**Hand-over after the visit to the city catering service**

The city runs restaurants in its museums, baths and town halls. It can't find enough waiting staff, and its waiters walk most of their shift between kitchen and tables. It is putting out a joint tender with neighbouring cities for 200 robot waiters a year: a friendly figure that carries dishes on a tray held in front and follows a strip on the floor.

**Use.** Staff load the tray and choose a table from behind the robot. It drives there, stops, announces the dish, and leaves when the guest signals without touching anything.

**Already in place**
- Magnetic strip, 30 mm wide, with a 125 kHz card at each table.
- Catering trays, 400 x 300 mm and 34 mm deep, with a rolled rim.

**Targets**
- 15 kg on the tray, with its rim 0.85 to 1.05 m above the floor.
- At least 0.75 m/s when laden.
- An eight-hour shift on one charge.
- Height 1.3 to 1.65 m, so that it is seen among standing guests.
- At most 600 mm wide and 800 mm long. It must turn round in a gangway of 1.1 m.
- At most 65 kg, for two people to lift over a step.
- It stays upright on a 10 degree slope in any direction, laden or empty.
- A stop button halts it within 0.5 m from full speed, laden, even if its control electronics have failed.
- It stops short of people and furniture in its way.

**Floors and surroundings.** Indoors, level tile and vinyl. Old floors dip by up to 5 mm within half a metre, and joint strips stand up to 3 mm proud. Knees, chairs and trolleys will knock it. It is wiped down daily with detergent, never hosed.

**Upkeep.** The caretakers have hand tools only. They must reach the drive and change the batteries with the robot standing up.

**Design reasoning**

**What can tip it over**

The tray decides this machine. It has to carry 15 kg well ahead of the body and almost a metre up, on a base no wider than 600 mm. I put the tray's middle 272 mm ahead of the drive axle and its rim 945 mm high. Without ballast the robot would weigh about 53 kg, and I estimate its laden centre of mass at 494 mm high and 54 mm ahead of the axle.

The base is round, so that it can turn on the spot beside chairs. Two driven wheels on a middle axle steer it by their difference in speed. One steered driving wheel would need a steering axis and room to swing round at each table. Castors carry the rest. Four on a square, at a radius of 210 mm, look sufficient, but a castor trails by 22 mm, which brings the front contacts back to 126 mm ahead of the axle. The robot then topples at atan((126 - 54) / 494) = 8 degrees, short of the 10 required. So I add two more under the tray, astride the strip. Their contacts lie 182 mm ahead, and the angle rises to 14 degrees.

The castors also set the base's size. They sweep out to a radius of 257 mm. The cover's inside is 261 mm at its lower edge and its wall is 3 mm, which makes 528 mm across.

Two sealed lead-acid blocks, 12 V and 22 Ah, stand 86 mm behind the axle. A lithium pack of equal energy would weigh about 4 kg in place of 12.8 kg. Here the weight is useful: with the light pack the rear castors would lift on a slope of about 5 degrees, and with lead at about 9.

That is still short of 10, so a steel bar of 4.6 kg stands on the chassis's rear edge, 201 mm behind the axle. It is sawn from 70 x 40 mm flat bar and held by two M8 screws from below. The laden centre of mass moves to 472 mm high and 38 mm ahead of the axle. The drive wheels push up with 188 N, and at 10 degrees the rear castors still carry (712 x (144 cos 10° - 472 sin 10°) - 188 x 182) / 352 = 24 N. They lift at about 11.4 degrees, and the robot topples at 17. On four castors the same bar would let them lift at under 7. In braking they lift at about 2.0 m/s², and the stop button brakes with about 1.2 m/s².

The bar must not tip the empty robot backward. Its centre of mass then lies 23 mm behind the axle and about 357 mm high. The rear contacts are 170 mm behind the axle, or 126 mm after the robot has been pushed back. Even then it topples only at atan((126 - 23) / 357) = 16 degrees.

**Grip on an old floor**

With six castors on a stiff plate, a fixed drive wheel would hang in the air over a dip. Each drive unit therefore slides on two upright 12 mm posts in linear ball bushes, with 10 mm of travel down and 8 mm up. Each spring has a rate of 0.74 N/mm and is squeezed from 93 to 57 mm, so a pair gives 53 N. With the unit's own weight of about 40 N, each tyre presses on the floor with some 94 N. At the lower stop 79 N remains.

Rolling takes about 14 N (72.6 kg x 9.81 x 0.02). Accelerating at 0.5 m/s² takes 36 N more. The gearmotor gives 1.6 N m, and the belt raises that by 30/24 to 1.9 N m at the wheel after losses. On a 53 mm radius that is 36 N a wheel, or 72 N in all. The peak of 2.8 N m gives 106 N, for which the tyres need a friction coefficient of 0.56. The wheels are held to 150 rpm, which on 106 mm tyres is 0.83 m/s.

Direct drive is out. Each motor reaches 156 mm inward from a bracket that stands 121 mm from the middle, so two in line would overlap by 70 mm. I set each motor 72.3 mm to one side of the axle and drive the wheel by a toothed belt. The right unit is the left one turned half round, so the motors pass each other and one set of parts serves both sides. The belt is too short to pass over the tyre, so it goes on before the wheel. The motor's pulley has no flanges and the motor sits in slots, which lets the belt slip on sideways and be tensioned.

**Arms that only hold**

Jointed arms would look livelier, but their motors would have to hold the tray all day. With tray and carrier, each arm carries about 83 N at 0.3 m, which is 25 N m. I use fixed frames of 20 x 20 x 2.5 mm steel tube, welded at the elbow and bolted at the shoulder with two M6 screws 30 mm apart. At the lower screw's holes the stress is about 42 MPa, against a yield of 235 MPa. The 50 x 6 mm shoulder plate is twisted to about 45 MPa in shear, against 136 MPa. Sleeves round the screws keep the tube from crushing. The spine has two uprights of 25 x 25 x 2 mm, each with about 20 MPa from the tray at its foot. Four rubber buffers lie between the arms and the stainless tray carrier.

**Structure and skins at 200 a year**

The chassis is a 6 mm steel plate, which keeps weight low. Two 3 mm aluminium decks stand above it on hexagon posts. Plates and brackets are laser cut and bent, which needs no tools of their own; spine and arms are sawn tube, MIG welded and powder coated.

The large skins could be hand-laid glass fibre, but eleven shells a robot means 2,200 lay-ups a year. Injection tools for half-metre shells are large for 200 shots. I vacuum form them in ABS, and the visor in smoked acrylic. That asks for draft, rounded corners and walls that open one way, so torso, helmet and base cover are split into halves. Hands, ears, nose, shoulder caps and rims are small enough to injection mould. The arm sleeves are hollow and closed round, so they are rotationally moulded in PA6. Toe, collar and ear blocks are printed.

**Finding the table, and stopping**

The guide sensor sits in a nose block ahead of the steel chassis, about 34 mm above the strip. The card reader hangs under the chassis. Staff use a touch screen on the back; guests wave at two infrared sensors beside the tray. Loudspeakers sit behind the ears.

The stop button has two closed contacts. One feeds the relay that powers the drives. The other feeds a brake relay on each driver board, which on dropping lays 10 ohm across the motor. Neither needs the controller to act. Motors, bearings, castors, sensors, switches and the supply modules are all bought.

Motor leads run free for some 60 mm under the chassis before they rise through it, so the wheels can move. Looms rise through grommets in the decks and run up the spine. The hand sensors' leads follow the left arm and part at a plug in the shoulder.

**Building and opening it**

Castors, rear weight, drives and batteries go on the chassis first, then the decks with their electrics, the spine, the skirt and the base covers. Torso front, head and arms follow; tray, torso back and rear hatch close it. Each half of the base cover comes off with four screws and bares belts and springs. Behind the rear hatch, with the strap and the socket's bracket removed, a 167 mm high battery lifts out through 186 mm of room.

**Check against the brief**

- Payload of 15 kg: met by calculation for static strength. With load, tray and carrier all on one arm, the stresses in tube and shoulder plate double to 84 and 90 MPa. Fatigue of the welds has to be worked out. Rim height: met, 945 mm.
- Speed: met, 0.83 m/s; rolling takes under a fifth of the rated torque.
- Eight hours: to be tested. 55 W for 8 h is 440 Wh. The nominal 528 Wh is for a 20-hour discharge; in 8 h the blocks give about a tenth less, some 475 Wh. Ageing will soon eat that reserve, so the blocks must be replaced once they hold less than 440 Wh. If that comes too early, larger ones are needed.
- Height 1,498 mm, width about 530 mm, length 686 mm: met. Turning circle: met, 0.91 m over the tray's corners.
- Mass: met at an estimated 58 kg with the rear weight; to be weighed.
- Slope of 10 degrees: to be tested. Laden and facing downhill, the rear castors lift at about 11.4 degrees. The robot then rocks some 3 degrees until the drive wheels reach their stops, so the real limit may be nearer 14 than 17. Empty, facing uphill and just pushed back, the front castors lift at between 9 and 10 degrees. The robot then rocks some 4.5 degrees, so that limit may be nearer 12 than 16. Laden and across the slope, it topples at atan(126 / 472) = 15 degrees, less some 2 of rocking. Tall or off-centre loads lower these limits, so the test must include them.
- Stopping within 0.5 m: to be tested. I estimate 0.43 m, but the first braking needs a friction coefficient near 0.4, which greasy tile may not give. If the test there runs long, the wheels must be held to 136 rpm, which is still 0.75 m/s, and the stop tested again.
- People and furniture: partly missed. Three ultrasonic sensors, 131 mm up, look for feet and chair legs; that is to be tested. Nothing looks at tray height, where the tray reaches some 160 mm beyond them, or behind. The controller therefore never reverses; the robot turns on the spot instead. Before release, range sensors under the tray must also watch ahead and over its corners' sweep. Their places, their beams past the tray carrier and the way of their leads have to be worked out, and their reach has to be tested.
- Dips of 5 mm: met, with 10 mm of travel.
- Strips of 3 mm: missed. The front castors carry up to 330 N, and a 25 mm radius wheel needs 0.54 of its load to climb 3 mm from rest: 178 N against 106 N. The limit is about 1.2 mm. Larger castors would raise the chassis and widen the base, so these strips need feathered edges. Will the cities fit them on every route?
- Wiping: to be tested on the painted skins. The bearings have seals, but the housing has none against spills, so the seams above the electrics must be sealed before release.
- Knocks: to be tested on skins and arms. What a trolley's push does to the arms' welds and the robot's balance has to be worked out.
- Strip, cards and guest's signal: to be tested. The hand sensors look across the tray, so a way to tell a hand from a glass must be found.
- Upkeep with hand tools, standing up: met for the batteries and for access to the drive. To change a belt or a wheel, the robot must be raised and the drive unit lowered out.

There is no holding brake, so the robot belongs on level floors only. The model still lacks the range sensors under the tray and the seals above the electrics.

design.py (build123d, millimetres) builds the pieces and their assembly, and ends with product, the parts list, where each made piece names the folder of its shop programs. Its other words: bodies: what moves as one, the first standing still; joins: how the copies of a body hold; joints: a tree, each at 0 in the pose drawn; stops: copies that meet at the end of a range; couples: gears, screws, belts and cables; rolls: how it runs on the floor; springs: their two ends; cables: drawn only; order: each copy with the way it comes from, and how far; show: about six seconds of the product at work; along: threaded on before the wire is fixed; carries: the load of its use; yearly: how many are made in a year; spec: the ratings, loads, sizes and flows of such a product; drives: what moves each axis; tools: tool points with their payload. Part 1 of 4:

FILE: design.py
"""Strip-guided waiter robot with fixed arms. It faces -y; its left hand is at +x."""

import functools
import math

from build123d import *


# ---------------------------------------------------------------- skin
SKIN_T, UPPER_T, VISOR_T, SLEEVE_T = 3, 2.5, 1.5, 3  # walls: base and skirt, torso and helmet, visor, arms
BOND = 0.15  # glue line
COAT = 0.1  # primer and paint under a screw's head
SEAM = 0.2  # half the gap between two shells
SPINE_Y = 24  # spine, neck, head and the seams of torso and helmet

HEAD_R, HEAD_Z = 123, 1375
WINDOW = [(0, 74), (54, 67), (96, 45), (115, 12), (101, -28), (58, -60), (0, -71)]  # half of the visor's opening: x, z
WINDOW_LIP = [(-77.5, 58), (-62, 46), (-46.5, 30), (-38, 10), (-49.5, -12), (-66, -32), (-81.5, -48)]  # y, z: blunts its edge at the sides
VISOR_RIM, VISOR_H = 28, 172  # the visor laps behind the helmet
EAR_D, EAR_FACE, EAR_SPIGOT, EAR_ROOT = 62, 127, 49, 110
PORT_D = 50  # openings in the seams for the ears, neck post and crossbar
HELMET_SCREW = Vector(115, -37, -22).normalized()
NECK_D, NECK_T, NECK_Z, NECK_L = 90, 3, 1225, 35
COLLAR_D, COLLAR_T = 146, 4
COLLAR_LAP, COLLAR_GAP = 20, 2.2  # the torso's back slides out under it

# Rows: height, half width, front, back, fullness of the section (2 is an ellipse)
TORSO = (
    (825, 113, -108, 103, 3.2), (851, 104, -98, 101, 3.2), (895, 97, -88, 101, 3.2), (945, 98, -89, 101, 3.3),
    (1000, 110, -103, 103, 3.7), (1050, 124, -120, 107, 4.1), (1100, 135, -134, 111, 4.5), (1132, 138, -137, 111, 4.6),
    (1160, 138, -124, 111, 4.6), (1184, 136, -84, 111, 4.5), (1204, 128, -38, 106, 4.1), (1214, 102, -12, 88, 3.4),
    (1219, 18, 14, 34, 2.4))
TORSO_DRAFT = 2
SKIRT = tuple((z, half, -deep, deep, n) for z, half, deep, n in (
    (240, 227, 224, 2.1), (263, 224, 221, 2.1), (340, 215, 212, 2.3), (460, 201, 197, 2.7), (580, 182, 177, 3),
    (700, 158, 152, 3.2), (780, 135, 129, 3.2), (850, 103, 97, 3.2), (872, 91, 85, 3.2)))
HEM_Z, WAIST_Z = 263, 850
SIDE_EDGE, HATCH_W = 84, 194  # the side panels end under the apron and the rear hatch; both batteries pass between them
APRON_EDGE = [(-142, HEM_Z), (-120, 300), (-94, 370), (-84, 450), (-81, 560), (-66, 680), (-40, 780), (-28, WAIST_Z)]  # y, z
TOE_FOOT, TOE_TOP, TOE_H = 240, 196, 44
BAND = [(241, 203), (238, HEM_Z - SKIN_T), (193, HEM_Z - SKIN_T)]  # inside of the hem band: radius, height
BASE = [(261, 25), (254, 149), (238, 193), (228, 196), (215, 196)]  # inside of the base cover
COVER_SCREWS, COVER_SCREW_Z = 20, (52, 88)  # its two halves meet at the sides, and come off with four screws each
COVER_BRACKET_W, COVER_FOOT_X, COVER_GAP, LEDGE_W = 36, 232, 0.7, 24
FORM_R = 4  # inside radius of their corners
NOSE_W, NOSE_Y, NOSE_Z, NOSE_BROW, NOSE_TOP, NOSE_DRAFT = 110, -304, 27, 88, 116, 1
SONAR_Z, SONAR_TURNS, SONAR_D, SONAR_HOLE = 131, (-22, 0, 22), 18, 18.25
SENSOR_BRACKET_T = 3
NOSE_PORT_Z = 60  # cable hole behind the nose

CAP_X, CAP_Z, CAP_R, CAP_IN, CAP_DEEP, CAP_T = 186, 1146, 50, 46, 86, 2.4
CAP_SCREWS, RIM_W, COVER_T = 34, 4, 4
ARM_X, ARM_Y, ARM_Z, SPLAY = 202, 38, 883, 3.5  # the elbow, and the upper arm's lean
UPPER_ARM = ((-50, 36, -36, 36, 2.5), (90, 35, -36, 36, 2.4), (234, 34, -34, 34, 2.2), (250, 34, -34, 34, 2.2))
UPPER_ARM_L, ARM_PORT = 234, 75
FOREARM = ((-50, 43, -36, 40, 2.7), (40, 39, -33, 37, 2.6), (274, 28, -24, 23, 2.4), (290, 27, -23, 22, 2.4))  # along, half width, under, over
FOREARM_L = 274
SLEEVE_HOLE, ELBOW_HOLE, ELBOW_RISE = 35, 42, 4  # the frame passes through the end walls
SLEEVE_BUSH_T, SLEEVE_SLIT = 6, 7  # bushes carry the sleeves at shoulder and wrist
DOWEL_UP, DOWEL_L, DOWEL_HOLE = 40, 38, 10.3  # a dowel holds them behind the elbow; its screw bears on it, 0.5 clear of the sleeve
HAND = tuple((*row, 2.4) for row in ((0, 27.5, -23, 22), (35, 27, -22, 21.4), (70, 26, -20, 20.6), (100, 23, -14, 19.5), (118, 16, -4, 17.5), (125, 7, 3, 14)))
HAND_T, RIB_T, RIB_DRAFT, DRAFT = 2.5, 1.2, 0.5, 0.6  # moulded walls
HAND_FILLET, EAR_FILLETS, NOSE_FILLET = 0.9, (0.6, 1.2, 0.9), 1.5  # inside corners of the mouldings
CUFF_L, CUFF_T = 7, 1.2
TRAY_L, TRAY_W, TRAY_H, TRAY_Y, TRAY_T, TRAY_RIM, TRAY_FLARE, TRAY_R = 400, 300, 34, -272, 0.6, 7, 12, 32
DISH = (275, 185, 24)

# ---------------------------------------------------------------- chassis
CHASSIS_Z, CHASSIS_T, CHASSIS_R = 100, 6, 245
FLOOR_Z = CHASSIS_Z + CHASSIS_T
POST_AF, POST_L, POST_PITCH, STUD_L, POST_TAP, POST_DRILL = 16, 151, 196, 16, 18, 23
UPPER_POST_L = 200  # with strap and socket bracket off, a battery lifts out through the rear hatch: 186 of room under the spine's bolts
RELIEF_D, RELIEF_W = 6.2, 3  # run-out of the M8 studs
DECK_T, MID_DECK_R, TOP_DECK_W, TOP_DECK_R = 3, 228, 324, 110  # the hem band passes over the top deck
MID_Z = FLOOR_Z + POST_L + DECK_T  # top faces of the decks
TOP_Z = MID_Z + UPPER_POST_L + DECK_T
# Four castors stand on a square, and two more under the tray, astride the strip; they are for level floors, with lips to 1.2
# With 15 kg and the rear weight the rear pair stays down to 2.0 m/s2 or 11.4 degrees, and the robot topples at 17; the stop button brakes with about 1.2 m/s2
CASTOR_R, CASTOR_TURNS = 210, {"right front": -14, "left front": 14, "right side": -45, "left side": 45, "right rear": -135, "left rear": 135}
CASTOR_D, CASTOR_W, CASTOR_HUB, CASTOR_TRAIL, CASTOR_H, CASTOR_T = 50, 18, 22, 22, 70, 2
CASTOR_HEAD, CASTOR_CUP, CASTOR_PIN, CASTOR_AXLE_D, STEM_D, STEM_L = 36, 4, 12, 6, 10, 15
BATTERY, BATTERY_PITCH, BATTERY_Y, BATTERY_POLE = (77, 181, 167), 77.2, 86, (26, 76)  # 12 V 22 Ah block
BATTERY_PLAY = 2  # each block may be 1 over size
THIN_T, STRAP_Y, STRAP_SCREWS, PAN_SCREWS, PAN_SCREW_Y = 1.5, 28, 194, 180, BATTERY_Y - 55
STRAP_T, FOAM, FOAM_SQUEEZED = 2.5, (140, 25, 10), 7
BATTERY_TOP = FLOOR_Z + THIN_T + BATTERY[2]
STRAP_H = BATTERY_TOP + FOAM_SQUEEZED - MID_Z
WEIGHT, WEIGHT_CUT, WEIGHT_Y, WEIGHT_SCREWS = (220, 40, 70), 20, 202, 120  # between the battery pan and the rear cover's ledge; its corners clear the cover
READER_SCREWS, READER_DROP, SINK_D = 80, 60, 9.2
GROMMET_HOLE, SMALL_PORT = 20, 12
CHASSIS_PORTS = [(-100, 60), (100, -60)]
MID_PORTS = [*CHASSIS_PORTS, (-100, -60)]
TOP_PORTS = [(-104, 124), (104, 124), (-62, -125), (62, -125)]  # the power leads rise beside the batteries' way out
WAIST_PORTS = [(-15, SPINE_Y), (15, SPINE_Y)]
CLEAR = {3: 3.4, 4: 4.5, 5: 5.5, 6: 6.6, 8: 9, 10: 11}
CLINCH_HOLE, PILLAR_HOLE, PILLAR_L = 5.4, 4.2, 10
RIVET_HOLE, RIVET_SINK = 6, 7  # flush rivet nuts M4

# ---------------------------------------------------------------- drive units
WHEEL_D, WHEEL_W, WHEEL_X, HUB_L = 106, 32, 180, 36
AXLE_Z = WHEEL_D / 2
BORE, AXLE_D, AXLE_X, AXLE_L, AXLE_CHAMFER = 12, 11.98, 103, 124, 0.8
SHOULDER_D, SHOULDER_X = 16, 154  # between pulley and wheel
KEY_W, KEY_L, KEYWAY_L, KEY_DEEP, KEY_X = 4, 16, 16.2, 2.5, (144, WHEEL_X)  # DIN 6885 A
LEG_T, INNER_LEG, OUTER_LEG, LEG_FLANGE, LEG_HALF = 6, 121, 209, 38, 34  # outer faces of the two brackets
BEARING_BOLTS, BEARING_FLANGE, GRUB_Z = 48, 7, 14.7
BELT_PITCH, BELT_W, BELT_TEETH, MOTOR_TEETH, WHEEL_TEETH = 5, 10, 56, 24, 30  # T5
MOTOR_Y, MOTOR_PCD, MOTOR_BOSS, MOTOR_L, TENSION = 72.3, 44, 32, 156, 2  # a key reaches all four motor screws past pulley, belt and tyre
LEG_END = MOTOR_Y + 30
PULLEY_L, PULLEY_HUB = 23, 8
PLATE_Z, PLATE_T = 128, 10
PLATE_SCREWS = [(INNER_LEG + 28, -20), (INNER_LEG + 28, 82), (OUTER_LEG - 28, -20), (OUTER_LEG - 28, 20)]
GUIDE_Y, GUIDE_D, GUIDE_COLLAR, GUIDE_RELIEF = 65, 12, 6, 11.6  # h6, hardened and ground
PILOT_D, PILOT_L, PILOT_HOLES = 9.97, 3, (10, 10.5)  # one post of a pair stands in a reamed hole; the wheel plate lines the other up
BUSH_D, BUSH_L, BUSH_FLANGE, BUSH_SCREWS, BUSH_SINK = 21, 57, (42, 27, 6), 32, 4.1  # linear ball bush LMH12L
DROOP, BUMP = 10, 8  # at the foot of a 1 in 12 ramp the wheels drop 7.3
SPRING_D, SPRING_WIRE, SPRING_COILS, SPRING_FREE, SPRING_L = 28, 1.8, 8, 93, 57
SPRING_Z = PLATE_Z + PLATE_T
GUIDE_L = SPRING_Z + SPRING_L - FLOOR_Z
RETAINER_D, RETAINER_T, RETAINER_SLEEVE, RETAINER_BORE, RETAINER_HOLE = 30, 4, 23, 12.2, 8.4
SPACER_L = OUTER_LEG + 1 - WHEEL_X - HUB_L / 2

# ---------------------------------------------------------------- spine, brackets and electrics
TUBE, TUBE_T, ARM_TUBE, ARM_TUBE_T, TUBE_R = 25, 2, 20, 2.5, 3
FOOT_W, FOOT_T, FOOT_BOLTS, UPRIGHT_X = 176, 6, 150, 45
UPRIGHT_Z = TOP_Z + FOOT_T
UPRIGHT_L = CAP_Z - TUBE / 2 - UPRIGHT_Z
CROSSBAR_L, SHOULDER_H, ARM_BOLTS, ARM_PLUG = 322, 50, 30, (28, 17, 8)
LEAD_PASS, LEAD_DROPS = (175, 13), (6, 21)  # the sensors' leads pass the cover's standoff ahead of the arm's tube, and turn back so far below it
CRUSH_D, CRUSH_T, CRUSH_L = 10, 1.5, 14.8  # sleeves round the arm's bolts
TIE_Z = (800, 1020)
CAP_Y = SPINE_Y + TUBE / 2 + FOOT_T / 2
FRAME_Y = SPINE_Y + TUBE / 2 - ARM_TUBE / 2
UPPER_TUBE_L, FORE_TUBE_L, LEAD_HOLE, LEAD_Y = 278, 360, 11, -50
BUFFER_D, BUFFER_H, BUFFER_Y = 15, 15, (-254, -310)
CARRIER_T, CARRIER_W, CLIP_W, CLIP_H, CLIP_Y, EYE_TAB_X = 3, 80, 16, 30, -336, 225
CARRIER_BREAK = 0.3  # its cut edges are broken on both faces
CARRIER_Z = ARM_Z + ARM_TUBE / 2 + BUFFER_H
EYE_Y, EYE_Z, EYE, EYE_SCREWS = (-208, -294), 954, (32, 18, 20), 20  # the two hand sensors look over the tray's rim, 6.5 clear of it
WAIST_PLATE_Z, TAB_T = 740, 4
BRACKET_T, BRACKET_W, BRACKET_LEG, BRACKET_SCREWS = 2, 32, 30, 16
HEM_SCREW_R, WAIST_FOOT = 201, 34
CHEST_PADS, PAD_DROP = (915, 1050), 18
PANEL_GAP = 50
PANEL_Y = SPINE_Y + TUBE / 2 + PANEL_GAP
PANEL_TOP = [(-25, CAP_Z), (25, CAP_Z)]
PANEL_LOW = [(-UPRIGHT_X, 985), (UPRIGHT_X, 985)]
BACK_SCREW_Z, STOP_Z, POWER_Z, BUTTON_HOLE, STOP_PORT, POWER_PORT = 900, 985, 935, 22.3, 43, 33
SCREEN, SCREEN_Z, SCREEN_SCREWS = (176, 112, 27), 1078, 75  # VESA 75
SOCKET_Z, SOCKET_PORT = 305, 26
HATCH_LEG, HATCH_SCREW = 84, 72
YOKE_Z, YOKE_X, YOKE_SCREWS, BLOCK_SCREWS = 1300, 88, 46, 66
FACE_Y, FACE_Z = SPINE_Y - 60, HEAD_Z + 4
RAIL_Y, RAIL_L, RAIL_SCREWS = 130, 138, 122
MODULE_SCREWS = 70
BOARD_T = 1.6
MAIN_BOARD, MAIN_AT = (160, 90), (0, -98)
MAIN_HOLES = [(x, y) for x in (-62, 0, 62) for y in (-26, 26)]
MAIN_PLUGS = {
    **{name: (-58 + 14.5 * k, -37.5) for k, name in enumerate(("radio", "stop", "power", "screen", "converter", "face", "hand 1", "hand 2", "voice"))},
    **{name: (x, 38) for name, x in {"left driver": -56, "left encoder": -39, "guide": -24, "sonar 1": -11, "sonar 2": 1, "sonar 3": 13, "reader": 25,
                                     "right encoder": 39, "right driver": 56}.items()},
    "supply": (-72, -8), "relay": (-72, 8), "charger": (72, 0)}
DRIVER_BOARD, DRIVER_X, DRIVER_Y = (48, 110), 137, 10
DRIVER_HOLES = [(x, y) for x in (-19, 19) for y in (-50, 50)]
DRIVER_PLUGS = {"supply": (0, 49.5), "motor": (0, -48), "signal": (-19, 31)}
FACE_BOARD = (120, 104)
FACE_HOLES = [(x, y) for x in (-28, 28) for y in (-20, 16)]
FACE_PLUG = (48, -20)

UP, DOWN, LEFT, RIGHT, BACK, FRONT = (0, 0, 1), (0, 0, -1), (1, 0, 0), (-1, 0, 0), (0, 1, 0), (0, -1, 0)
STANDING = (Align.CENTER, Align.CENTER, Align.MIN)
HANGING = (Align.CENTER, Align.CENTER, Align.MAX)
SIDES = (1, -1)


# ================================================================ shared shapes
def facing(point, way, x_dir=None):
    """A place whose z axis points along way."""
    return Location(Plane(origin=point, z_dir=way, x_dir=x_dir))


def square(across, along=None):
    """The four corners of a hole pattern."""
    return [(i * across / 2, j * (along or across) / 2) for i in SIDES for j in SIDES]


def blend(rows, s):
    """The row at the share s of the way, on a smooth curve that never overshoots the given rows."""
    steps = [math.hypot(b[0] - a[0], max(abs(v - u) for u, v in zip(a[1:4], b[1:4]))) for a, b in zip(rows, rows[1:])]
    rates = [[(v - u) / h for u, v in zip(a, b)] for a, b, h in zip(rows, rows[1:], steps)]
    slopes = [rates[0], *([2 * p * q / (p + q) if p * q > 0 else 0 for p, q in zip(a, b)] for a, b in zip(rates, rates[1:])), rates[-1]]
    s, k = s * sum(steps), 0
    while k < len(steps) - 1 and s > steps[k]:
        s, k = s - steps[k], k + 1
    t, h = s / steps[k], steps[k]
    return [(1 + 2 * t) * (1 - t) ** 2 * a + t * (1 - t) ** 2 * h * p + t * t * (3 - 2 * t) * b + t * t * (t - 1) * h * q
            for a, b, p, q in zip(rows[k], rows[k + 1], slopes[k], slopes[k + 1])]


def skin_point(rows, s, turn, inset=0.0, seam=None, draft=0.0):
    """A point that lies inset under the skin, and the skin's normal there. The section is widest at the seam, and leans in from it by the draft."""
    def point(s, turn):
        z, half, front, back, n = blend(rows, s)
        mid = (front + back) / 2 if seam is None else seam
        c, d = math.cos(math.radians(turn)), math.sin(math.radians(turn))
        r = (abs(c) ** n + abs(d) ** n) ** (-1 / n)
        y = r * d * (back - mid if d > 0 else mid - front)
        lean = abs(y) * math.tan(math.radians(draft))
        return Vector((half - lean) * r * c, mid + y, z - lean * (z - rows[0][0]) / (rows[-1][0] - rows[0][0]))
    out = (point(s, turn + 0.5) - point(s, turn - 0.5)).cross(point(s + 0.01, turn) - point(s - 0.01, turn)).normalized()
    return point(s, turn) - out * inset, out


def skin_at(rows, z, *rest):
    """The same, at the height z."""
    low, high = 0.0, 1.0
    for _ in range(30):
        s = (low + high) / 2
        low, high = (s, high) if skin_point(rows, s, *rest)[0].Z < z else (low, s)
    return skin_point(rows, low, *rest)


@functools.cache
def skin(rows, inset=0.0, seam=None, draft=0.0, count=16, around=40):
    """A smooth solid along z through the rows."""
    sections = []
    for i in range(count):
        points = [skin_point(rows, i / (count - 1), 180 + 360 * j / around, inset, seam, draft)[0] for j in range(around)]
        if i in (0, count - 1):
            level = sum(p.Z for p in points) / around
            points = [Vector(p.X, p.Y, level) for p in points]
        sections.append(Wire([Edge.make_spline(points, periodic=True, parameters=list(range(around + 1)))]))
    return Solid.make_loft(sections)


def torso_body(inset=0.0):
    return skin(TORSO, inset, SPINE_Y, TORSO_DRAFT, 32, 48)


def wall_section(points, thick, radius):
    """The section of a wall: one face runs through the points, the other lies to its right; each corner has the inside radius."""
    points = [Vector(p) for p in points]
    ways = [(b - a).normalized() for a, b in zip(points, points[1:])]
    rights = [Vector(w.Y, -w.X) for w in (ways[0], *ways, ways[-1])]
    others = [p + (a + b) * (thick / (1 + a.dot(b))) for p, a, b in zip(points, rights, rights[1:])]
    face = Face(Wire.make_polygon([*others, *points[::-1]]))
    for k in range(1, len(points) - 1):
        inside, outside = (points[k], others[k]) if ways[k - 1].cross(ways[k]).Z > 0 else (others[k], points[k])
        for corner, r in ((inside, radius), (outside, radius + thick)):
            face = face.fillet_2d(r, [face.vertices().sort_by_distance(corner)[0]])
    return face


def on_base(turn, z):
    """A place on the outside of the base cover's wall, so many degrees from the front."""
    (r0, z0), (r1, z1) = BASE[:2]
    out = Vector(0, z0 - z1, r0 - r1).normalized()
    return Rot(0, 0, turn) * facing(Vector(0, -r0 - (r1 - r0) * (z - z0) / (z1 - z0), z) + out * SKIN_T, out)


def bracket_seat(z, turn, inset, up, lean=None):
    """For a bracket that stands at the height z and touches the skirt so far up: the radius of its heel, and its lean."""
    point, out = skin_at(SKIRT, z + up, turn, inset)[0], skin_at(SKIRT, z + 18, turn, inset)[1]
    lean = lean or round(math.degrees(math.asin(out.Z)) * 2) / 2
    return math.hypot(point.X, point.Y) + up * math.tan(math.radians(lean)), lean


HATCH_GAPS = (0.35, 0.25)  # the flat legs meet the curved hatch at their edges
HEM_HEEL, HEM_LEAN = bracket_seat(HEM_Z, 0, SKIN_T + 0.5, 18)
WAIST_HEEL, WAIST_LEAN = bracket_seat(WAIST_PLATE_Z, 0, SKIN_T + 0.25, 18)
HATCH_HEEL, HATCH_LEAN = bracket_seat(HEM_Z, 90, HATCH_GAPS[0], HATCH_SCREW)
STAY_HEEL = bracket_seat(WAIST_PLATE_Z, 90, HATCH_GAPS[1], 18, WAIST_LEAN)[0]
HATCH_LEG_AT = Pos(0, HATCH_HEEL, HEM_Z) * Rot(HATCH_LEAN, 0, 0)
HATCH_SCREWS = [HATCH_LEG_AT * facing((0, 0, HATCH_SCREW), BACK), Pos(0, STAY_HEEL, WAIST_PLATE_Z) * Rot(WAIST_LEAN, 0, 0) * facing((0, 0, 19), BACK)]
SOCKET_AT = HATCH_LEG_AT * facing((0, -BRACKET_T, SOCKET_Z - HEM_Z), BACK, LEFT)
BACK_SCREWS = [(*PANEL_TOP[0], 20), (*PANEL_TOP[1], 20), (0, BACK_SCREW_Z, 10)]  # x, z, length of the standoff
MITRE = Plane((0, 0, 0), z_dir=(0, 1, 1))


def helmet_screw(side, radius):
    way = Vector(side * HELMET_SCREW.X, HELMET_SCREW.Y, HELMET_SCREW.Z)
    return facing(way * radius, way)


# ================================================================ head
def helmet_half(side):
    with BuildPart() as half:
        Sphere(HEAD_R, rotation=(0, 0, -90 * side))
        Sphere(HEAD_R - UPPER_T, rotation=(0, 0, -90 * side), mode=Mode.SUBTRACT)
        split(bisect_by=Plane((0, side * SEAM, 0), z_dir=(0, side, 0)))
        split(bisect_by=Plane.XY.offset(NECK_Z + NECK_L + SEAM - HEAD_Z))
        with Locations(*[facing((0, 0, 0), way, (0, -side, 0)) for way in (LEFT, RIGHT)]):
            Cylinder(PORT_D / 2, 2 * HEAD_R, align=STANDING, mode=Mode.SUBTRACT)
    return half.part


def visor_edge():
    return Edge.make_spline([Vector(p) for p in WINDOW + [(-x, z) for x, z in WINDOW[-2:0:-1]]], periodic=True)


def visor_lip():
    return Edge.make_spline([Vector(p) for p in WINDOW_LIP])


def make_helmet_front():
    with BuildPart() as helmet:
        add(helmet_half(-1))
        extrude(Plane.XZ * Face(Wire([visor_edge()])), 2 * HEAD_R, dir=FRONT, mode=Mode.SUBTRACT)
        extrude(Plane.YZ * Face(Wire([visor_lip(), Edge.make_line(WINDOW_LIP[-1], WINDOW_LIP[0])])), 2 * HEAD_R, both=True, mode=Mode.SUBTRACT)
        with Locations(*[helmet_screw(side, HEAD_R) for side in SIDES]):
            Cylinder(CLEAR[3] / 2, 10, mode=Mode.SUBTRACT)
    return helmet.part


def make_helmet_rear():
    return helmet_half(1)


VISOR_R = HEAD_R - UPPER_T - BOND


def make_visor():
    with BuildPart() as visor:
        Sphere(VISOR_R, rotation=(0, 0, 90))
        Sphere(VISOR_R - VISOR_T, rotation=(0, 0, 90), mode=Mode.SUBTRACT)
        with Locations(Plane.XZ.offset(VISOR_RIM)):
            Box(3 * HEAD_R, VISOR_H, HEAD_R, align=STANDING, mode=Mode.INTERSECT)
        with Locations(*[helmet_screw(side, VISOR_R) for side in SIDES]):
            Cylinder(CLEAR[4] / 2, 10, mode=Mode.SUBTRACT)
    return visor.part


def make_ear():
    """A perforated cap over the loudspeaker; z runs out from the middle of the head."""
    seat = [(r, math.sqrt((HEAD_R + 0.4) ** 2 - (PORT_D / 2) ** 2)) for r in (EAR_D / 2, EAR_D / 2 - 2.4)]  # the helmet's front slides out under it
    ledge, root = [(17.5, EAR_FACE - 2)], [(22, EAR_FACE - 3)]  # corners at the loudspeaker's seat
    groove = [(EAR_SPIGOT / 2 + 0.1, EAR_FACE - 2), (EAR_D / 2 - 5, EAR_FACE - 2)]  # and round the spigot
    with BuildPart() as ear:
        with BuildSketch(Plane.XZ) as section:
            Polygon((0, EAR_FACE - 2), *ledge, (17.5, EAR_FACE - 3), *root, (22.3, EAR_ROOT), (EAR_SPIGOT / 2 - 1, EAR_ROOT),
                    (EAR_SPIGOT / 2 - 0.1, EAR_ROOT + 1), *groove, (EAR_D / 2 - 2.5, EAR_FACE - 4.6),
                    *seat[::-1], (EAR_D / 2 - 0.2, EAR_FACE - 4), (EAR_D / 2 - 4, EAR_FACE), (0, EAR_FACE), align=None)
            for corners, radius in zip((ledge, root, groove), EAR_FILLETS):
                fillet([section.vertices().sort_by_distance(corner)[0] for corner in corners], radius)
        revolve()
        with BuildSketch(Plane.XY.offset(EAR_FACE)):
            Circle(1.75)
            for ring in (1, 2):
                with PolarLocations(7.5 * ring, 8 * ring):
                    Circle(1.75)
        extrude(amount=-3, mode=Mode.SUBTRACT)
    return ear.part


def make_ear_block():
    """Carries both halves of the helmet and the ear on a leg of the yoke"""
    with BuildPart() as block:
        with BuildSketch(Plane.YZ.offset(YOKE_X)):
            with Locations((-6, 0)):
                RectangleRounded(76, 78, 14)
            Circle(EAR_SPIGOT / 2 + BOND, mode=Mode.SUBTRACT)
        extrude(amount=HEAD_R - YOKE_X)
        Sphere(VISOR_R, rotation=(0, 0, 180), mode=Mode.INTERSECT)
        with BuildPart(mode=Mode.SUBTRACT):  # step for the visor's lap
            with Locations(Plane.XZ.offset(VISOR_RIM - 1)):
                Box(3 * HEAD_R, HEAD_R, HEAD_R, align=STANDING)
            Sphere(VISOR_R - VISOR_T - 0.1, rotation=(0, 0, 90), mode=Mode.SUBTRACT)
        with Locations(Plane.YZ.offset(YOKE_X)):
            with GridLocations(0, BLOCK_SCREWS, 1, 2):
                Cylinder(1.15, 14, align=STANDING, mode=Mode.SUBTRACT)
        with Locations(helmet_screw(1, HEAD_R), Rot(0, 180, 0) * helmet_screw(-1, HEAD_R)):
            Cylinder(1.15, 16, align=HANGING, mode=Mode.SUBTRACT)
    return block.part


def make_head_yoke():
    high = HEAD_Z - YOKE_Z
    x = YOKE_X - BRACKET_T
    with BuildPart() as yoke:
        extrude(Plane.XZ * wall_section([(-x, high + 41), (-x, BRACKET_T), (x, BRACKET_T), (x, high + 41)], BRACKET_T, BRACKET_T), 18, both=True)
        with GridLocations(YOKE_SCREWS, 0, 2, 1):
            Hole(CLEAR[5] / 2)
        with Locations(Plane.YZ * Pos(0, high)):
            Hole(SMALL_PORT / 2)  # speaker leads
            with GridLocations(0, BLOCK_SCREWS, 1, 2):
                Hole(CLEAR[3] / 2)
    return yoke.part


def make_face_bracket():
    y, z = FACE_Y - SPINE_Y, FACE_Z - YOKE_Z - BRACKET_T
    with BuildPart() as bracket:
        extrude(Plane.YZ * wall_section([(y, z + 26), (y, BRACKET_T), (14, BRACKET_T)], BRACKET_T, BRACKET_T), 36, both=True)
        with GridLocations(YOKE_SCREWS, 0, 2, 1):
            Hole(CLEAR[5] / 2)
        with Locations(Plane.XZ * Pos(0, z)):
            with Locations(*FACE_HOLES):
                Hole(PILLAR_HOLE / 2)
    return bracket.part


def make_neck():
    with BuildPart() as neck:
        Cylinder(NECK_D / 2, NECK_L, align=STANDING)
        Hole(NECK_D / 2 - NECK_T)
    return neck.part


def make_collar():
    with BuildPart() as collar:
        with Locations((0, SPINE_Y, NECK_Z + 5)):
            Cylinder(COLLAR_D / 2, 50, align=HANGING)
        add(torso_body(-COLLAR_T), mode=Mode.INTERSECT)
        with Locations((0, SPINE_Y, NECK_Z + 5)):  # socket of the neck
            Cylinder(NECK_D / 2 + 3, 40, align=HANGING)
            CounterBoreHole(NECK_D / 2 - NECK_T - 1, NECK_D / 2 + BOND, 5.1)
        add(torso_body(-BOND), mode=Mode.SUBTRACT)
        with BuildPart(mode=Mode.SUBTRACT):  # clear of the removable back
            with Locations((0, SPINE_Y + COLLAR_D / 2 - 1, NECK_Z)):
                Box(COLLAR_D + 10, COLLAR_D, 100)
            add(torso_body(-COLLAR_GAP), mode=Mode.INTERSECT)
        with Locations((0, SPINE_Y + COLLAR_LAP + COLLAR_D / 2, NECK_Z - 3)):
            Box(COLLAR_D + 10, COLLAR_D, 50, align=HANGING, mode=Mode.SUBTRACT)
    return collar.part


def make_scarf():
    """A neckerchief wound in slanting folds, with its point in front and its knot behind."""
    rings = [(1190, 62, 1), (1206, 63, 3), (1220, 58, 4), (1233, 60, 3), (1242, 61, 1.5), (1247, 53, 0.5)]  # height, radius, depth of the folds
    folds = []
    for k, (z, radius, deep) in enumerate(rings):
        points = [Vector(radius + deep * math.sin(math.radians(5 * turn - 75 * k)), 0, z).rotate(Axis.Z, turn) + Vector(0, SPINE_Y) for turn in range(30, 390, 12)]
        folds.append(Wire([Edge.make_spline(points, periodic=True, parameters=list(range(31)))]))
    with BuildPart() as scarf:
        with Locations((0, SPINE_Y, 1190)):
            Cone(80, 64, 52, align=STANDING)
        with BuildSketch(Plane.XZ.offset(-SPINE_Y) * Rot(0, -22, 0)):
            Polygon((-60, 1241), (-8, 1199), (0, 1199), (60, 1241), align=None)
        extrude(amount=100, mode=Mode.INTERSECT)
        add(Solid.make_loft(folds))
        with Locations((0, SPINE_Y + 66, 1234)):
            Sphere(12)
            for side in SIDES:
                with Locations(facing((0, 0, 0), (side, 0.5, -0.1))):
                    Cone(9, 3, 42, align=STANDING)
        with Locations((0, SPINE_Y, NECK_Z + 5)):
            Cylinder(NECK_D / 2 - 1, 100, mode=Mode.SUBTRACT)  # drawn tight round the neck
            Cylinder(NECK_D / 2 + 3.5, 50, align=HANGING, mode=Mode.SUBTRACT)
        add(torso_body(-COLLAR_T - 0.05), mode=Mode.SUBTRACT)
    return scarf.part


# ================================================================ torso and arms
def torso_half(side):
    with BuildPart() as half:
        with Locations((0, SPINE_Y + side * (SEAM + 100), WAIST_Z + 1)):
            Box(400, 200, 400, align=STANDING)
        with Locations(facing((0, SPINE_Y, CAP_Z), LEFT, (0, -side, 0))):
            Cylinder(PORT_D / 2, 500, mode=Mode.SUBTRACT)
        with Locations(facing((0, SPINE_Y, NECK_Z), UP, (0, -side, 0))):
            Cylinder(PORT_D / 2, 80, mode=Mode.SUBTRACT)
        add(torso_body(), mode=Mode.INTERSECT)
        add(torso_body(UPPER_T), mode=Mode.SUBTRACT)
    return half.part


def make_torso_front():
    return torso_half(-1)


def back_openings():
    """For the screen and the two buttons"""
    with BuildSketch() as openings:
        with Locations((0, SCREEN_Z)):
            RectangleRounded(SCREEN[0] + 2, SCREEN[1] + 2, 7)
        for z, d in ((STOP_Z, STOP_PORT), (POWER_Z, POWER_PORT)):
            with Locations((0, z)):
                Circle(d / 2)
    return openings.sketch


def make_torso_back():
    with BuildPart() as back:
        add(torso_half(1))
        extrude(Plane.XZ * back_openings(), 150, dir=BACK, mode=Mode.SUBTRACT)
        with Locations(*[facing((x, PANEL_Y, z), BACK) for x, z, _ in BACK_SCREWS]):
            Cylinder(CLEAR[5] / 2, 40, align=STANDING, mode=Mode.SUBTRACT)
    return back.part


def cap_outline(inset=0.0):
    """The D of a shoulder cap, flat toward the torso."""
    r, flat = CAP_R - inset, inset - CAP_IN
    with BuildSketch() as outline:
        with BuildLine():
            Polyline((0, r), (flat, r), (flat, -r), (0, -r))
            ThreePointArc((0, -r), (r, 0), (0, r))
        make_face()
        fillet(outline.vertices().group_by(Axis.X)[0], max(8 - inset, 1))
    return outline.sketch


def cap_body(inside=False):
    """Drafted from the middle, outside and inside"""
    draft = CAP_DEEP / 2 * math.tan(math.radians(DRAFT))
    end, middle = (CAP_T, CAP_T + draft) if inside else (draft, 0)
    return Solid.make_loft([(Plane.XZ.offset(y) * cap_outline(inset)).wire() for y, inset in ((-CAP_DEEP / 2, end), (0, middle), (CAP_DEEP / 2, end))], ruled=True)


def cap_openings():
    """For the upper arm, and for the crossbar and shoulder plate with the sensors' leads"""
    arm = Solid.make_cylinder(ARM_PORT / 2, 2 * CAP_R, Plane((CAP_R * math.tan(math.radians(SPLAY)), 0, 0), LEFT, DOWN))
    with BuildPart() as window:
        with BuildSketch(Plane.YZ):
            RectangleRounded(2 * TUBE + FOOT_T + 4, SHOULDER_H + 2, 4)
        extrude(amount=-2 * CAP_R)
    return arm, window.part


def make_shoulder_cap():
    with BuildPart() as cap:
        add(cap_body())
        add([cap_body(inside=True), *cap_openings()], mode=Mode.SUBTRACT)
    return cap.part


def make_shoulder_rim():
    """The bead round a cover: it spigots into the cap, and the cover bears on its ledge."""
    with BuildPart() as rim:
        extrude(cap_outline(), COVER_T + 1, taper=2)
        chamfer(rim.edges().group_by(Axis.Z)[-1], 1.6)
        extrude(cap_outline(CAP_T + 0.2), -2.5)
        extrude(cap_outline(RIM_W), COVER_T + 1, taper=-1, mode=Mode.SUBTRACT)
        extrude(cap_outline(RIM_W + 1.6), -2.5, mode=Mode.SUBTRACT)
    return rim.part


def make_shoulder_cover():
    with BuildPart() as cover:
        extrude(cap_outline(RIM_W + 0.3), COVER_T)
        with GridLocations(CAP_SCREWS, 0, 2, 1):
            Hole(CLEAR[4] / 2)
    return cover.part


def upper_arm_body(inset=0.0):
    with BuildPart() as body:
        add(skin(UPPER_ARM, inset, count=5, around=24))
        split(bisect_by=MITRE.offset(inset + BOND / 2))
        split(bisect_by=Plane.XY.offset(UPPER_ARM_L - inset), keep=Keep.BOTTOM)
    return body.part


def make_upper_arm():
    with BuildPart() as arm:
        add(upper_arm_body())
        add(upper_arm_body(SLEEVE_T), mode=Mode.SUBTRACT)
        with Locations((0, FRAME_Y - ARM_Y)):
            Hole(SLEEVE_HOLE / 2)
        with Locations(facing((0, 20, DOWEL_UP), BACK)):
            Cylinder(DOWEL_HOLE / 2, 30, align=STANDING, mode=Mode.SUBTRACT)
    return arm.part


def make_sleeve_bush():
    """Fills the end wall of a sleeve round the square tube; the sensors' leads lie in its slit"""
    with BuildPart() as bush:
        with BuildSketch() as ring:
            Circle(SLEEVE_HOLE / 2 - BOND)
            RectangleRounded(ARM_TUBE + 2 * BOND, ARM_TUBE + 2 * BOND, TUBE_R, mode=Mode.SUBTRACT)
            with Locations((-SLEEVE_HOLE / 2, 0)):
                Rectangle(SLEEVE_HOLE, SLEEVE_SLIT, mode=Mode.SUBTRACT)
            fillet([v for v in ring.vertices() if v.X < 0 and abs(v.Y) < SLEEVE_SLIT / 2 + 1], 1)
        extrude(amount=SLEEVE_BUSH_T)
    return bush.part


def forearm_body(inset=0.0):
    with BuildPart() as body:
        add(skin(FOREARM, inset, count=6, around=24), rotation=(90, 0, 0))
        split(bisect_by=MITRE.offset(-inset - BOND / 2), keep=Keep.BOTTOM)
        split(bisect_by=Plane.XZ.offset(FOREARM_L - inset), keep=Keep.BOTTOM)
    return body.part


def make_forearm():
    with BuildPart() as arm:
        add(forearm_body())
        add(forearm_body(SLEEVE_T), mode=Mode.SUBTRACT)
        with Locations(Plane.XZ.offset(FOREARM_L)):
            Cylinder(SLEEVE_HOLE / 2, 20, mode=Mode.SUBTRACT)
        with Locations(Plane.XZ * Pos(0, ELBOW_RISE)):
            Cylinder(ELBOW_HOLE / 2, 70, mode=Mode.SUBTRACT)
    return arm.part


WRIST_Y = ARM_Y - FOREARM_L - BOND
FORE_TUBE_Y = FRAME_Y + ARM_TUBE / 2 + 3  # rear end, with a land for the weld


HAND_HOLES = [(y, BUFFER_D + 2) for y in (*BUFFER_Y, sum(BUFFER_Y) / 2)]  # for the buffers and the sensors' leads


def hand_inside():
    return skin(HAND, HAND_T, count=12, around=20).translate((0, 0, -0.1)).split(Plane.XY.offset(HAND[-1][0] - HAND_T - 1), Keep.BOTTOM)


def hand_shell():
    length = HAND[-1][0]
    slope, tube_end = math.tan(math.radians(DRAFT)), FORE_TUBE_L - FORE_TUBE_Y + WRIST_Y
    with BuildPart() as ribs:  # they close on the end of the tube
        for plane in (Plane.XZ, Plane.YZ):
            with BuildSketch(plane):
                with Locations((0, length / 2 - 1)):
                    Trapezoid(RIB_T + 2 * length * math.tan(math.radians(RIB_DRAFT)), length, 90 - RIB_DRAFT, rotation=180)
            extrude(amount=1.5 * ARM_TUBE, both=True)
        with BuildSketch(Plane.XY.offset(-1)):
            Rectangle(*[ARM_TUBE + 2 * (tube_end + 6) * slope] * 2)
        extrude(amount=length, taper=DRAFT, mode=Mode.SUBTRACT)
    with BuildPart() as hollow:
        add(hand_inside())
        fillet(hollow.edges().group_by(Axis.Z)[-1], 2)
        add(ribs.part, mode=Mode.SUBTRACT)
        fillet([e for e in hollow.edges(Select.NEW) if e.center().Z > 1], HAND_FILLET)  # the ribs' roots
    _, half, under, over, n = HAND[0]
    cuff = tuple((z, half + proud, under - proud, over + proud, n) for z, proud in ((0, CUFF_T), (CUFF_L, CUFF_T - 0.3)))
    return skin(HAND, count=12, around=20) + skin(cuff, count=2, around=20) - hollow.part


def make_hand():
    """A mitten on the end of the forearm tube; z runs to the finger tips, y is up."""
    shell = hand_shell()
    with BuildPart() as hand:
        add(shell)
        for y, d in HAND_HOLES:
            with Locations(facing((0, 0, WRIST_Y - y), BACK)):
                Cylinder(d / 2, 30, align=STANDING, mode=Mode.SUBTRACT)
    return hand.part


def make_tray_carrier():
    """Four clips and the tab for the hand sensors, on a cross under the tray"""
    t, mid = CARRIER_T, sum(BUFFER_Y) / 2 - TRAY_Y
    x, y = TRAY_L / 2 - TRAY_RIM - 1, TRAY_W / 2 - TRAY_RIM - 1  # inner faces of the clips
    eye_z = EYE_Z - CARRIER_Z

    def upstand(at, high):
        return wall_section([(at - 30, t), (at, t), (at, high)], t, t)

    with BuildPart() as carrier:
        with BuildSketch() as cross:
            with Locations((0, mid - 12)):
                Rectangle(2 * x - 40, CARRIER_W + 60)
            with Locations((0, mid)):
                Rectangle(2 * ARM_X + 20, CARRIER_W)
            Rectangle(44, 2 * y - 40)
            fillet(cross.vertices(), 3)
            with Locations((0, mid - CARRIER_W / 2)):  # webs behind the side clips; they leave a relief at the bend
                Rectangle(2 * (x - 2 * t), CLIP_W)
            with GridLocations(180, 0, 2, 1):
                with Locations((0, mid - 12)):
                    RectangleRounded(120, 56, 20, mode=Mode.SUBTRACT)
        extrude(amount=t)
        for side in SIDES:
            extrude(Plane((0, CLIP_Y - TRAY_Y, 0), (side, 0, 0), (0, -side, 0)) * upstand(x, CLIP_H), CLIP_W / 2, both=True)
            extrude(Plane((0, 0, 0), (0, side, 0), (side, 0, 0)) * upstand(y, CLIP_H), CLIP_W / 2, both=True)
        fillet(carrier.edges().group_by(Axis.Z)[-1].filter_by(lambda e: e.length < 2 * t), 5)
        extrude(Plane.XZ.offset(-mid) * upstand(EYE_TAB_X - t, TRAY_H - 2), CARRIER_W / 2, both=True)
        with BuildSketch(Plane.YZ.offset(EYE_TAB_X)):
            with Locations((sum(EYE_Y) / 2 - TRAY_Y, TRAY_H - 16)):
                RectangleRounded(EYE_Y[0] - EYE_Y[1] + EYE[0], eye_z + 23 - TRAY_H, 3, align=(Align.CENTER, Align.MIN))
            with Locations((sum(EYE_Y) / 2 - TRAY_Y, TRAY_H - 2)):  # leaves an ear behind each sensor
                Rectangle(EYE_Y[0] - EYE_Y[1] - EYE[0], eye_z, align=(Align.CENTER, Align.MIN), mode=Mode.SUBTRACT)
        extrude(amount=-t)
        with Locations(*[facing((EYE_TAB_X, at - TRAY_Y + side * EYE_SCREWS / 2, eye_z), LEFT) for at in EYE_Y for side in SIDES]):
            Hole(CLEAR[3] / 2, t)
        with Locations(*[(side * ARM_X, at - TRAY_Y) for at in BUFFER_Y for side in SIDES]):
            Hole(CLEAR[4] / 2)
        with Locations((ARM_X, mid)):
            Hole(SMALL_PORT / 2)
    return carrier.part


def make_tray():
    """Deep-drawn catering tray 400 x 300 with a rolled rim."""
    def plan(inset, z):
        return Pos(0, 0, z) * RectangleRounded(TRAY_L - 2 * inset, TRAY_W - 2 * inset, TRAY_R + TRAY_RIM - inset)

    bowls = [loft([plan(TRAY_RIM + TRAY_FLARE + t, t), plan(TRAY_RIM + t, TRAY_H)]) for t in (0, TRAY_T)]
    outside, inside = [fillet(bowl.edges().group_by(Axis.Z)[0], r) for bowl, r in zip(bowls, (6, 6 - TRAY_T))]
    rim, under_rim = plan(0, TRAY_H), plan(TRAY_T + 1, TRAY_H - TRAY_T)
    with BuildPart() as tray:
        extrude(rim, -4)
        fillet(tray.edges().group_by(Axis.Z)[-1], 2)
        extrude(under_rim, -4, mode=Mode.SUBTRACT)
        add(outside)
        add(inside, mode=Mode.SUBTRACT)
    return tray.part


def make_dish():
    """The oblong plate that is being served."""
    with BuildPart() as dish:
        for wall, mode in ((0, Mode.ADD), (4, Mode.SUBTRACT)):
            for z, inset in ((wall, 40 + wall), (DISH[2], 2 * wall)):
                with BuildSketch(Plane.XY.offset(z)):
                    RectangleRounded(DISH[0] - 2 * inset, DISH[1] - 2 * inset, 6)
            loft(mode=mode)
    return dish.part


# ================================================================ skirt and base
def make_skirt_side():
    with BuildPart() as side:
        with Locations((SIDE_EDGE + 100, 0, HEM_Z + SEAM)):
            Box(200, 500, WAIST_Z - HEM_Z - SEAM, align=STANDING)
        add(skin(SKIRT), mode=Mode.INTERSECT)
        add(skin(SKIRT, SKIN_T), mode=Mode.SUBTRACT)
    return side.part


def toe_outline(inset=0.0, below=0.0):
    foot, top = TOE_FOOT / 2 - inset + below * (TOE_FOOT - TOE_TOP) / (2 * TOE_H), TOE_TOP / 2 - inset
    with BuildSketch() as outline:
        Polygon((-foot, HEM_Z - below), (foot, HEM_Z - below), (top, HEM_Z + TOE_H - inset), (-top, HEM_Z + TOE_H - inset), align=None)
        fillet(outline.vertices().group_by(Axis.Y)[-1], 16)
    return outline.sketch


def apron_edge():
    return Edge.make_spline([Vector(p) for p in APRON_EDGE])


def make_apron():
    with BuildPart() as apron:
        with BuildSketch(Plane.YZ):
            with BuildLine():
                add(apron_edge())
                Polyline(APRON_EDGE[-1], (-300, WAIST_Z), (-300, HEM_Z), APRON_EDGE[0])
            make_face()
        extrude(amount=300, both=True)
        extrude(Plane.XZ * toe_outline(), 400, mode=Mode.SUBTRACT)
        split(bisect_by=Plane.XY.offset(HEM_Z + SEAM))
        add(skin(SKIRT, -BOND - SKIN_T), mode=Mode.INTERSECT)
        add(skin(SKIRT, -BOND), mode=Mode.SUBTRACT)
    return apron.part


def make_rear_hatch():
    """Gives access to the fuses, breaker, batteries and boards, and to the screws of the other panels"""
    with BuildPart() as hatch:
        with Locations((0, 150, HEM_Z + 1)):
            Box(HATCH_W, 300, WAIST_Z - HEM_Z - 1, align=STANDING)
        add(skin(SKIRT, -BOND - SKIN_T), mode=Mode.INTERSECT)
        add(skin(SKIRT, -BOND), mode=Mode.SUBTRACT)
        with Locations(*HATCH_SCREWS):
            Cylinder(CLEAR[5] / 2, 20, mode=Mode.SUBTRACT)
        with Locations(SOCKET_AT):
            Cylinder(SOCKET_PORT / 2, 20, mode=Mode.SUBTRACT)
    return hatch.part


def make_toe():
    with BuildPart() as toe:
        with Locations((0, 0, HEM_Z)):
            Cone(232, 221, TOE_H + 1, align=STANDING)
        extrude(Plane.XZ * toe_outline(BOND), 300, mode=Mode.INTERSECT)
        add(skin(SKIRT, -BOND), mode=Mode.SUBTRACT)
    return toe.part


def hem_screws():
    """Through the hem band's flange and the middle deck: a pair at each side, behind and in front"""
    return [Vector(HEM_SCREW_R, side * BRACKET_SCREWS / 2).rotate(Axis.Z, turn) for turn in (0, 180, 90, 270) for side in SIDES]


def ring_section(profile, below=2):
    """The wall of a round cover, carried on below its trimmed edge."""
    (r0, z0), (r1, z1) = profile[:2]
    return wall_section([(r0 + below * (r0 - r1) / (z1 - z0), z0 - below), *profile[1:]], SKIN_T, FORM_R)


def round_inside(profile):
    """The room under a round cover."""
    with BuildPart() as room:
        with BuildSketch(Plane.YZ) as section:
            Polygon((0, profile[0][1]), *profile[:-1], (0, profile[-1][1]), align=None)
            for a, b, c in zip(profile, profile[1:], profile[2:]):
                hollow = (Vector(b) - Vector(a)).cross(Vector(c) - Vector(b)).Z < 0
                fillet(section.vertices().sort_by_distance(b)[0], FORM_R + SKIN_T * hollow)
        revolve()
    return room.part


def round_cover(profile):
    with BuildPart() as cover:
        revolve(Plane.YZ * ring_section(profile))
        split(bisect_by=Plane.XY.offset(profile[0][1]))
    return cover.part


def make_hem_band():
    with BuildPart() as band:
        add(round_cover(BAND))
        with Locations(*hem_screws()):
            Hole(CLEAR[5] / 2)
    return band.part


def cover_screws(side, end):
    """On the outside of the front (-1) or rear (1) half, beside its left (1) or right (-1) seam."""
    return [Pos(0, end * COVER_SCREWS / 2) * on_base(90 * side, z) for z in COVER_SCREW_Z]


def base_half(end):
    with BuildPart() as half:
        add(round_cover(BASE), rotation=(0, 0, 90 + 90 * end))
        split(bisect_by=Plane((0, end * SEAM, 0), z_dir=(0, end, 0)))
        with Locations(*cover_screws(1, end), *cover_screws(-1, end)):
            Cylinder(CLEAR[5] / 2, 12, mode=Mode.SUBTRACT)
    return half.part


def make_rear_base_cover():
    return base_half(1)


def make_base_cover():
    with BuildPart() as cover:
        add(base_half(-1))
        with Locations(*[on_base(turn, SONAR_Z) for turn in SONAR_TURNS], on_base(0, NOSE_PORT_Z)):
            Cylinder(SONAR_HOLE / 2, 12, mode=Mode.SUBTRACT)
    return cover.part


def cover_angle(width, gap, low):
    """Its foot lies on the chassis at +x; its leg hangs inside the base cover, down to the height low."""
    (r0, z0), (r1, z1) = BASE[:2]
    top = FLOOR_Z + BRACKET_T
    leg = [(r0 + (r1 - r0) * (z - z0) / (z1 - z0) - gap, z - FLOOR_Z) for z in (top, low)]
    with BuildPart() as angle:
        extrude(Plane.XZ * wall_section([(COVER_FOOT_X - 8, BRACKET_T), *leg], BRACKET_T, BRACKET_T), width / 2, both=True)
    return angle.part


def make_cover_bracket():
    """Backs a seam of the base cover, and takes the screws of both halves"""
    with BuildPart() as bracket:
        add(cover_angle(COVER_BRACKET_W, COVER_GAP, COVER_SCREW_Z[0] - 10))
        with Locations(*[(COVER_FOOT_X, end * COVER_SCREWS / 2) for end in SIDES]):
            Hole(CLEAR[5] / 2, BRACKET_T)
        with Locations(*[Pos(0, 0, -FLOOR_Z) * at for end in SIDES for at in cover_screws(1, end)]):
            Hole(CLINCH_HOLE / 2, 10)
    return bracket.part


def make_cover_ledge():
    """Bonded in the middle of each half of the base cover; it slides onto the chassis"""
    return cover_angle(LEDGE_W, COVER_GAP / 2, FLOOR_Z - BRACKET_LEG)


def base_wall():
    """The outside of the base cover's wall, with the glue line."""
    (r0, z0), (r1, z1) = BASE[:2]
    return Solid.make_cone(r0 + SKIN_T + BOND / 2 + (r0 - r1) * z0 / (z1 - z0), r1 + SKIN_T + BOND / 2, z1)


def nose_body(inset=0.0):
    front, rear, half, low, top = NOSE_Y + inset, NOSE_Y + 60, NOSE_W / 2 - inset, NOSE_Z + inset, NOSE_TOP - inset
    draft = (rear - front) * math.tan(math.radians(NOSE_DRAFT))
    with BuildPart() as body:
        with BuildSketch(Plane.YZ):
            Polygon((front, low + draft), (rear, low), (rear, top + 1), (NOSE_Y + 34 + inset / 3, top), (front, NOSE_BROW - inset / 2), align=None)
        extrude(amount=NOSE_W, both=True)
        with BuildSketch():
            Polygon((draft - half, front), (half - draft, front), (half, rear), (-half, rear), align=None)
        extrude(amount=2 * NOSE_TOP, mode=Mode.INTERSECT)
        fillet([e for e in body.edges() if e.center().Y < rear - 1 and e.center().Z > low + 2], 7 - inset)
    return body.part


def nose_inside():
    with BuildPart() as hollow:
        add(nose_body(SKIN_T))
        floor = hollow.faces().sort_by(Axis.Z)[0]
        fillet(floor.edges().sort_by(Axis.Y)[:-1], NOSE_FILLET)
    return hollow.part


NOSE_FLOOR = Pos(0, NOSE_Y + 60, NOSE_Z) * Rot(-NOSE_DRAFT, 0, 0) * Pos(0, -40)  # under the guide sensor
SENSOR_SEATS = [at * Rot(0, 0, math.degrees(math.atan2(at.position.X, -at.position.Y))) for at in (NOSE_FLOOR * Pos(side * MODULE_SCREWS / 2, 0, SKIN_T) for side in SIDES)]


def make_sensor_bracket():
    """Bonded to the base cover; one screw through nose and foot holds the guide sensor"""
    (r0, z0), (r1, z1) = BASE[:2]
    at, slope = SENSOR_SEATS[0].position, (r0 - r1) / (z1 - z0)
    heel = round(math.hypot(at.X, at.Y) - r0 - SKIN_T + (at.Z - z0) * slope, 1)
    tip = Vector(heel, 0) + Vector(0, 44).rotate(Axis.Z, round(NOSE_DRAFT - math.degrees(math.atan(slope)), 1))
    with BuildPart() as bracket:
        extrude(Plane.YZ * wall_section([tip, (heel, 0), (-8, 0)], SENSOR_BRACKET_T, SENSOR_BRACKET_T), 12, both=True)
        Hole(CLEAR[5] / 2)
    return bracket.part


def make_nose():
    """Houses the guide sensor, clear of the steel chassis."""
    with BuildPart() as nose:
        add(nose_body())
        add([nose_inside(), base_wall()], mode=Mode.SUBTRACT)
        with Locations(NOSE_FLOOR):
            with GridLocations(MODULE_SCREWS, 0, 2, 1):
                Hole(CLEAR[4] / 2, 4)
    return nose.part


# ================================================================ chassis and decks
CASTORS = {f"{name} castor": Rot(0, 0, turn) * Pos(0, -CASTOR_R) for name, turn in CASTOR_TURNS.items()}

def make_chassis():
    inner, outer = INNER_LEG - 4, OUTER_LEG + 4
    flange, end = INNER_LEG + LEG_FLANGE + 4, LEG_END + 4
    with BuildSketch() as well:  # a drive unit rises through it
        Polygon((inner, -44), (outer, -44), (outer, 44), (flange, 44), (flange, end), (inner, end), align=None)
        fillet(well.vertices(), 4)
    with BuildPart() as chassis:
        with BuildSketch():
            Circle(CHASSIS_R)
            with PolarLocations(0, 2):
                add(well.sketch, mode=Mode.SUBTRACT)
            with Locations((0, -HEM_SCREW_R)):  # for a driver to the apron's lower screws
                SlotCenterToCenter(BRACKET_SCREWS, 16, mode=Mode.SUBTRACT)
        extrude(amount=CHASSIS_T)
        with Locations(*CASTORS.values()):
            Hole(CLEAR[STEM_D] / 2)
        with Locations(*square(POST_PITCH), *[(side * WEIGHT_SCREWS / 2, WEIGHT_Y) for side in SIDES]):
            Hole(CLEAR[8] / 2)
        for end, d in zip(SIDES, PILOT_HOLES):
            with Locations(*[(side * WHEEL_X, side * end * GUIDE_Y) for side in SIDES]):
                Hole(d / 2)
        with Locations(*CHASSIS_PORTS):
            Hole(GROMMET_HOLE / 2)
        with Locations(*[(side * PAN_SCREWS / 2, PAN_SCREW_Y) for side in SIDES], *square(2 * COVER_FOOT_X, COVER_SCREWS)):
            Hole(2)  # M4
        with Locations(*[(side * READER_SCREWS / 2, 0, CHASSIS_T) for side in SIDES]):
            CounterSinkHole(CLEAR[4] / 2, SINK_D / 2, counter_sink_angle=90)
    return chassis.part


def stud():
    """An M8 end with its run-out, standing on z = 0."""
    with BuildPart() as end:
        Cylinder(RELIEF_D / 2, RELIEF_W, align=STANDING)
        with Locations((0, 0, RELIEF_W)):
            Cylinder(4, STUD_L - RELIEF_W, align=STANDING)
        chamfer(end.edges().group_by(Axis.Z)[-1], 1)
    return end.part


def hexagon_post(length):
    end = stud()
    with BuildPart() as post:
        with BuildSketch():
            RegularPolygon(POST_AF / 2, 6, major_radius=False)
        extrude(amount=length)
        with Locations((0, 0, length)):
            add(end)
        Cylinder(4, POST_TAP, align=STANDING, mode=Mode.SUBTRACT)  # M8
        Cylinder(3.4, POST_DRILL, align=STANDING, mode=Mode.SUBTRACT)
        with Locations((0, 0, POST_DRILL)):
            Cone(3.4, 0, 2.05, align=STANDING, mode=Mode.SUBTRACT)
        Cone(4.5, 3.4, 1.1, align=STANDING, mode=Mode.SUBTRACT)
    return post.part


def make_deck_post():
    return hexagon_post(POST_L)


def make_upper_deck_post():
    return hexagon_post(UPPER_POST_L)


def board_posts():
    """Where the main board and the two drivers stand on the middle deck."""
    return [(MAIN_AT[0] + x, MAIN_AT[1] + y) for x, y in MAIN_HOLES] + [(side * DRIVER_X + x, DRIVER_Y + y) for side in SIDES for x, y in DRIVER_HOLES]


def make_middle_deck():
    with BuildPart() as deck:
        with BuildSketch():
            Circle(MID_DECK_R)
            with Locations((0, BATTERY_Y)):
                RectangleRounded(2 * BATTERY[0] + BATTERY_PLAY, BATTERY[1] + BATTERY_PLAY, 3, mode=Mode.SUBTRACT)
        extrude(amount=DECK_T)
        with Locations(*square(POST_PITCH)):
            Hole(CLEAR[8] / 2)
        with Locations(*MID_PORTS):
            Hole(GROMMET_HOLE / 2)
        with Locations(*hem_screws(), *[(side * STRAP_SCREWS / 2, STRAP_Y) for side in SIDES]):
            Hole(CLINCH_HOLE / 2)
        with Locations(*board_posts()):
            Hole(PILLAR_HOLE / 2)
    return deck.part


MODULES = {"Converter": Pos(0, -128), "Voice module": Pos(128, 0) * Rot(0, 0, 90), "Radio module": Pos(-128, 0) * Rot(0, 0, -90)}
TOP_SCREWS = [(at * Pos(side * MODULE_SCREWS / 2, 0)).position for at in MODULES.values() for side in SIDES] + [Vector(side * RAIL_SCREWS / 2, RAIL_Y) for side in SIDES]


def make_top_deck():
    with BuildPart() as deck:
        with BuildSketch():
            RectangleRounded(TOP_DECK_W, TOP_DECK_W, TOP_DECK_R)
        extrude(amount=DECK_T)
        with Locations(*square(POST_PITCH), *square(FOOT_BOLTS)):
            Hole(CLEAR[8] / 2)
        with Locations(*TOP_PORTS):
            Hole(GROMMET_HOLE / 2)
        with Locations(*TOP_SCREWS):
            Hole(CLINCH_HOLE / 2)
    return deck.part


def make_battery_pan():
    x, y = BATTERY_PITCH + THIN_T, BATTERY[1] / 2 + 2
    with BuildPart() as pan:
        extrude(Plane.YZ * wall_section([(-y, 22), (-y, THIN_T), (y, THIN_T), (y, 22)], THIN_T, THIN_T), BATTERY_PITCH - THIN_T, both=True)
        extrude(Plane.XZ.offset(-22) * wall_section([(-x, 22), (-x, THIN_T), (x, THIN_T), (x, 22)], THIN_T, THIN_T), 58, both=True)
        with BuildSketch():
            with Locations((0, PAN_SCREW_Y - BATTERY_Y)):
                RectangleRounded(PAN_SCREWS + 18, 24, 5)
        extrude(amount=THIN_T)
        with Locations(*[(side * PAN_SCREWS / 2, PAN_SCREW_Y - BATTERY_Y) for side in SIDES]):
            Hole(CLEAR[4] / 2)
    return pan.part


def make_battery_strap():
    x, end = BATTERY[0] + 3, STRAP_SCREWS / 2 + 8
    with BuildPart() as strap:
        extrude(Plane.XZ * wall_section([(end, 0), (x, 0), (x, STRAP_H), (-x, STRAP_H), (-x, 0), (-end, 0)], STRAP_T, STRAP_T), 15, both=True)
        with GridLocations(STRAP_SCREWS, 0, 2, 1):
            Hole(CLEAR[5] / 2)
    return strap.part


def make_rear_weight():
    """Holds the rear castors down on a slope; sawn from flat bar 70 x 40"""
    x, y = WEIGHT[0] / 2, WEIGHT[1] / 2
    with BuildPart() as weight:
        with BuildSketch():
            Polygon((-x, -y), (x, -y), (x, y - WEIGHT_CUT), (x - WEIGHT_CUT, y), (WEIGHT_CUT - x, y), (-x, y - WEIGHT_CUT), align=None)
        extrude(amount=WEIGHT[2])
        with GridLocations(WEIGHT_SCREWS, 0, 2, 1):
            Cylinder(4, POST_TAP, align=STANDING, mode=Mode.SUBTRACT)  # M8
            Cylinder(3.4, POST_DRILL, align=STANDING, mode=Mode.SUBTRACT)
            with Locations((0, 0, POST_DRILL)):
                Cone(3.4, 0, 2.05, align=STANDING, mode=Mode.SUBTRACT)
    return weight.part
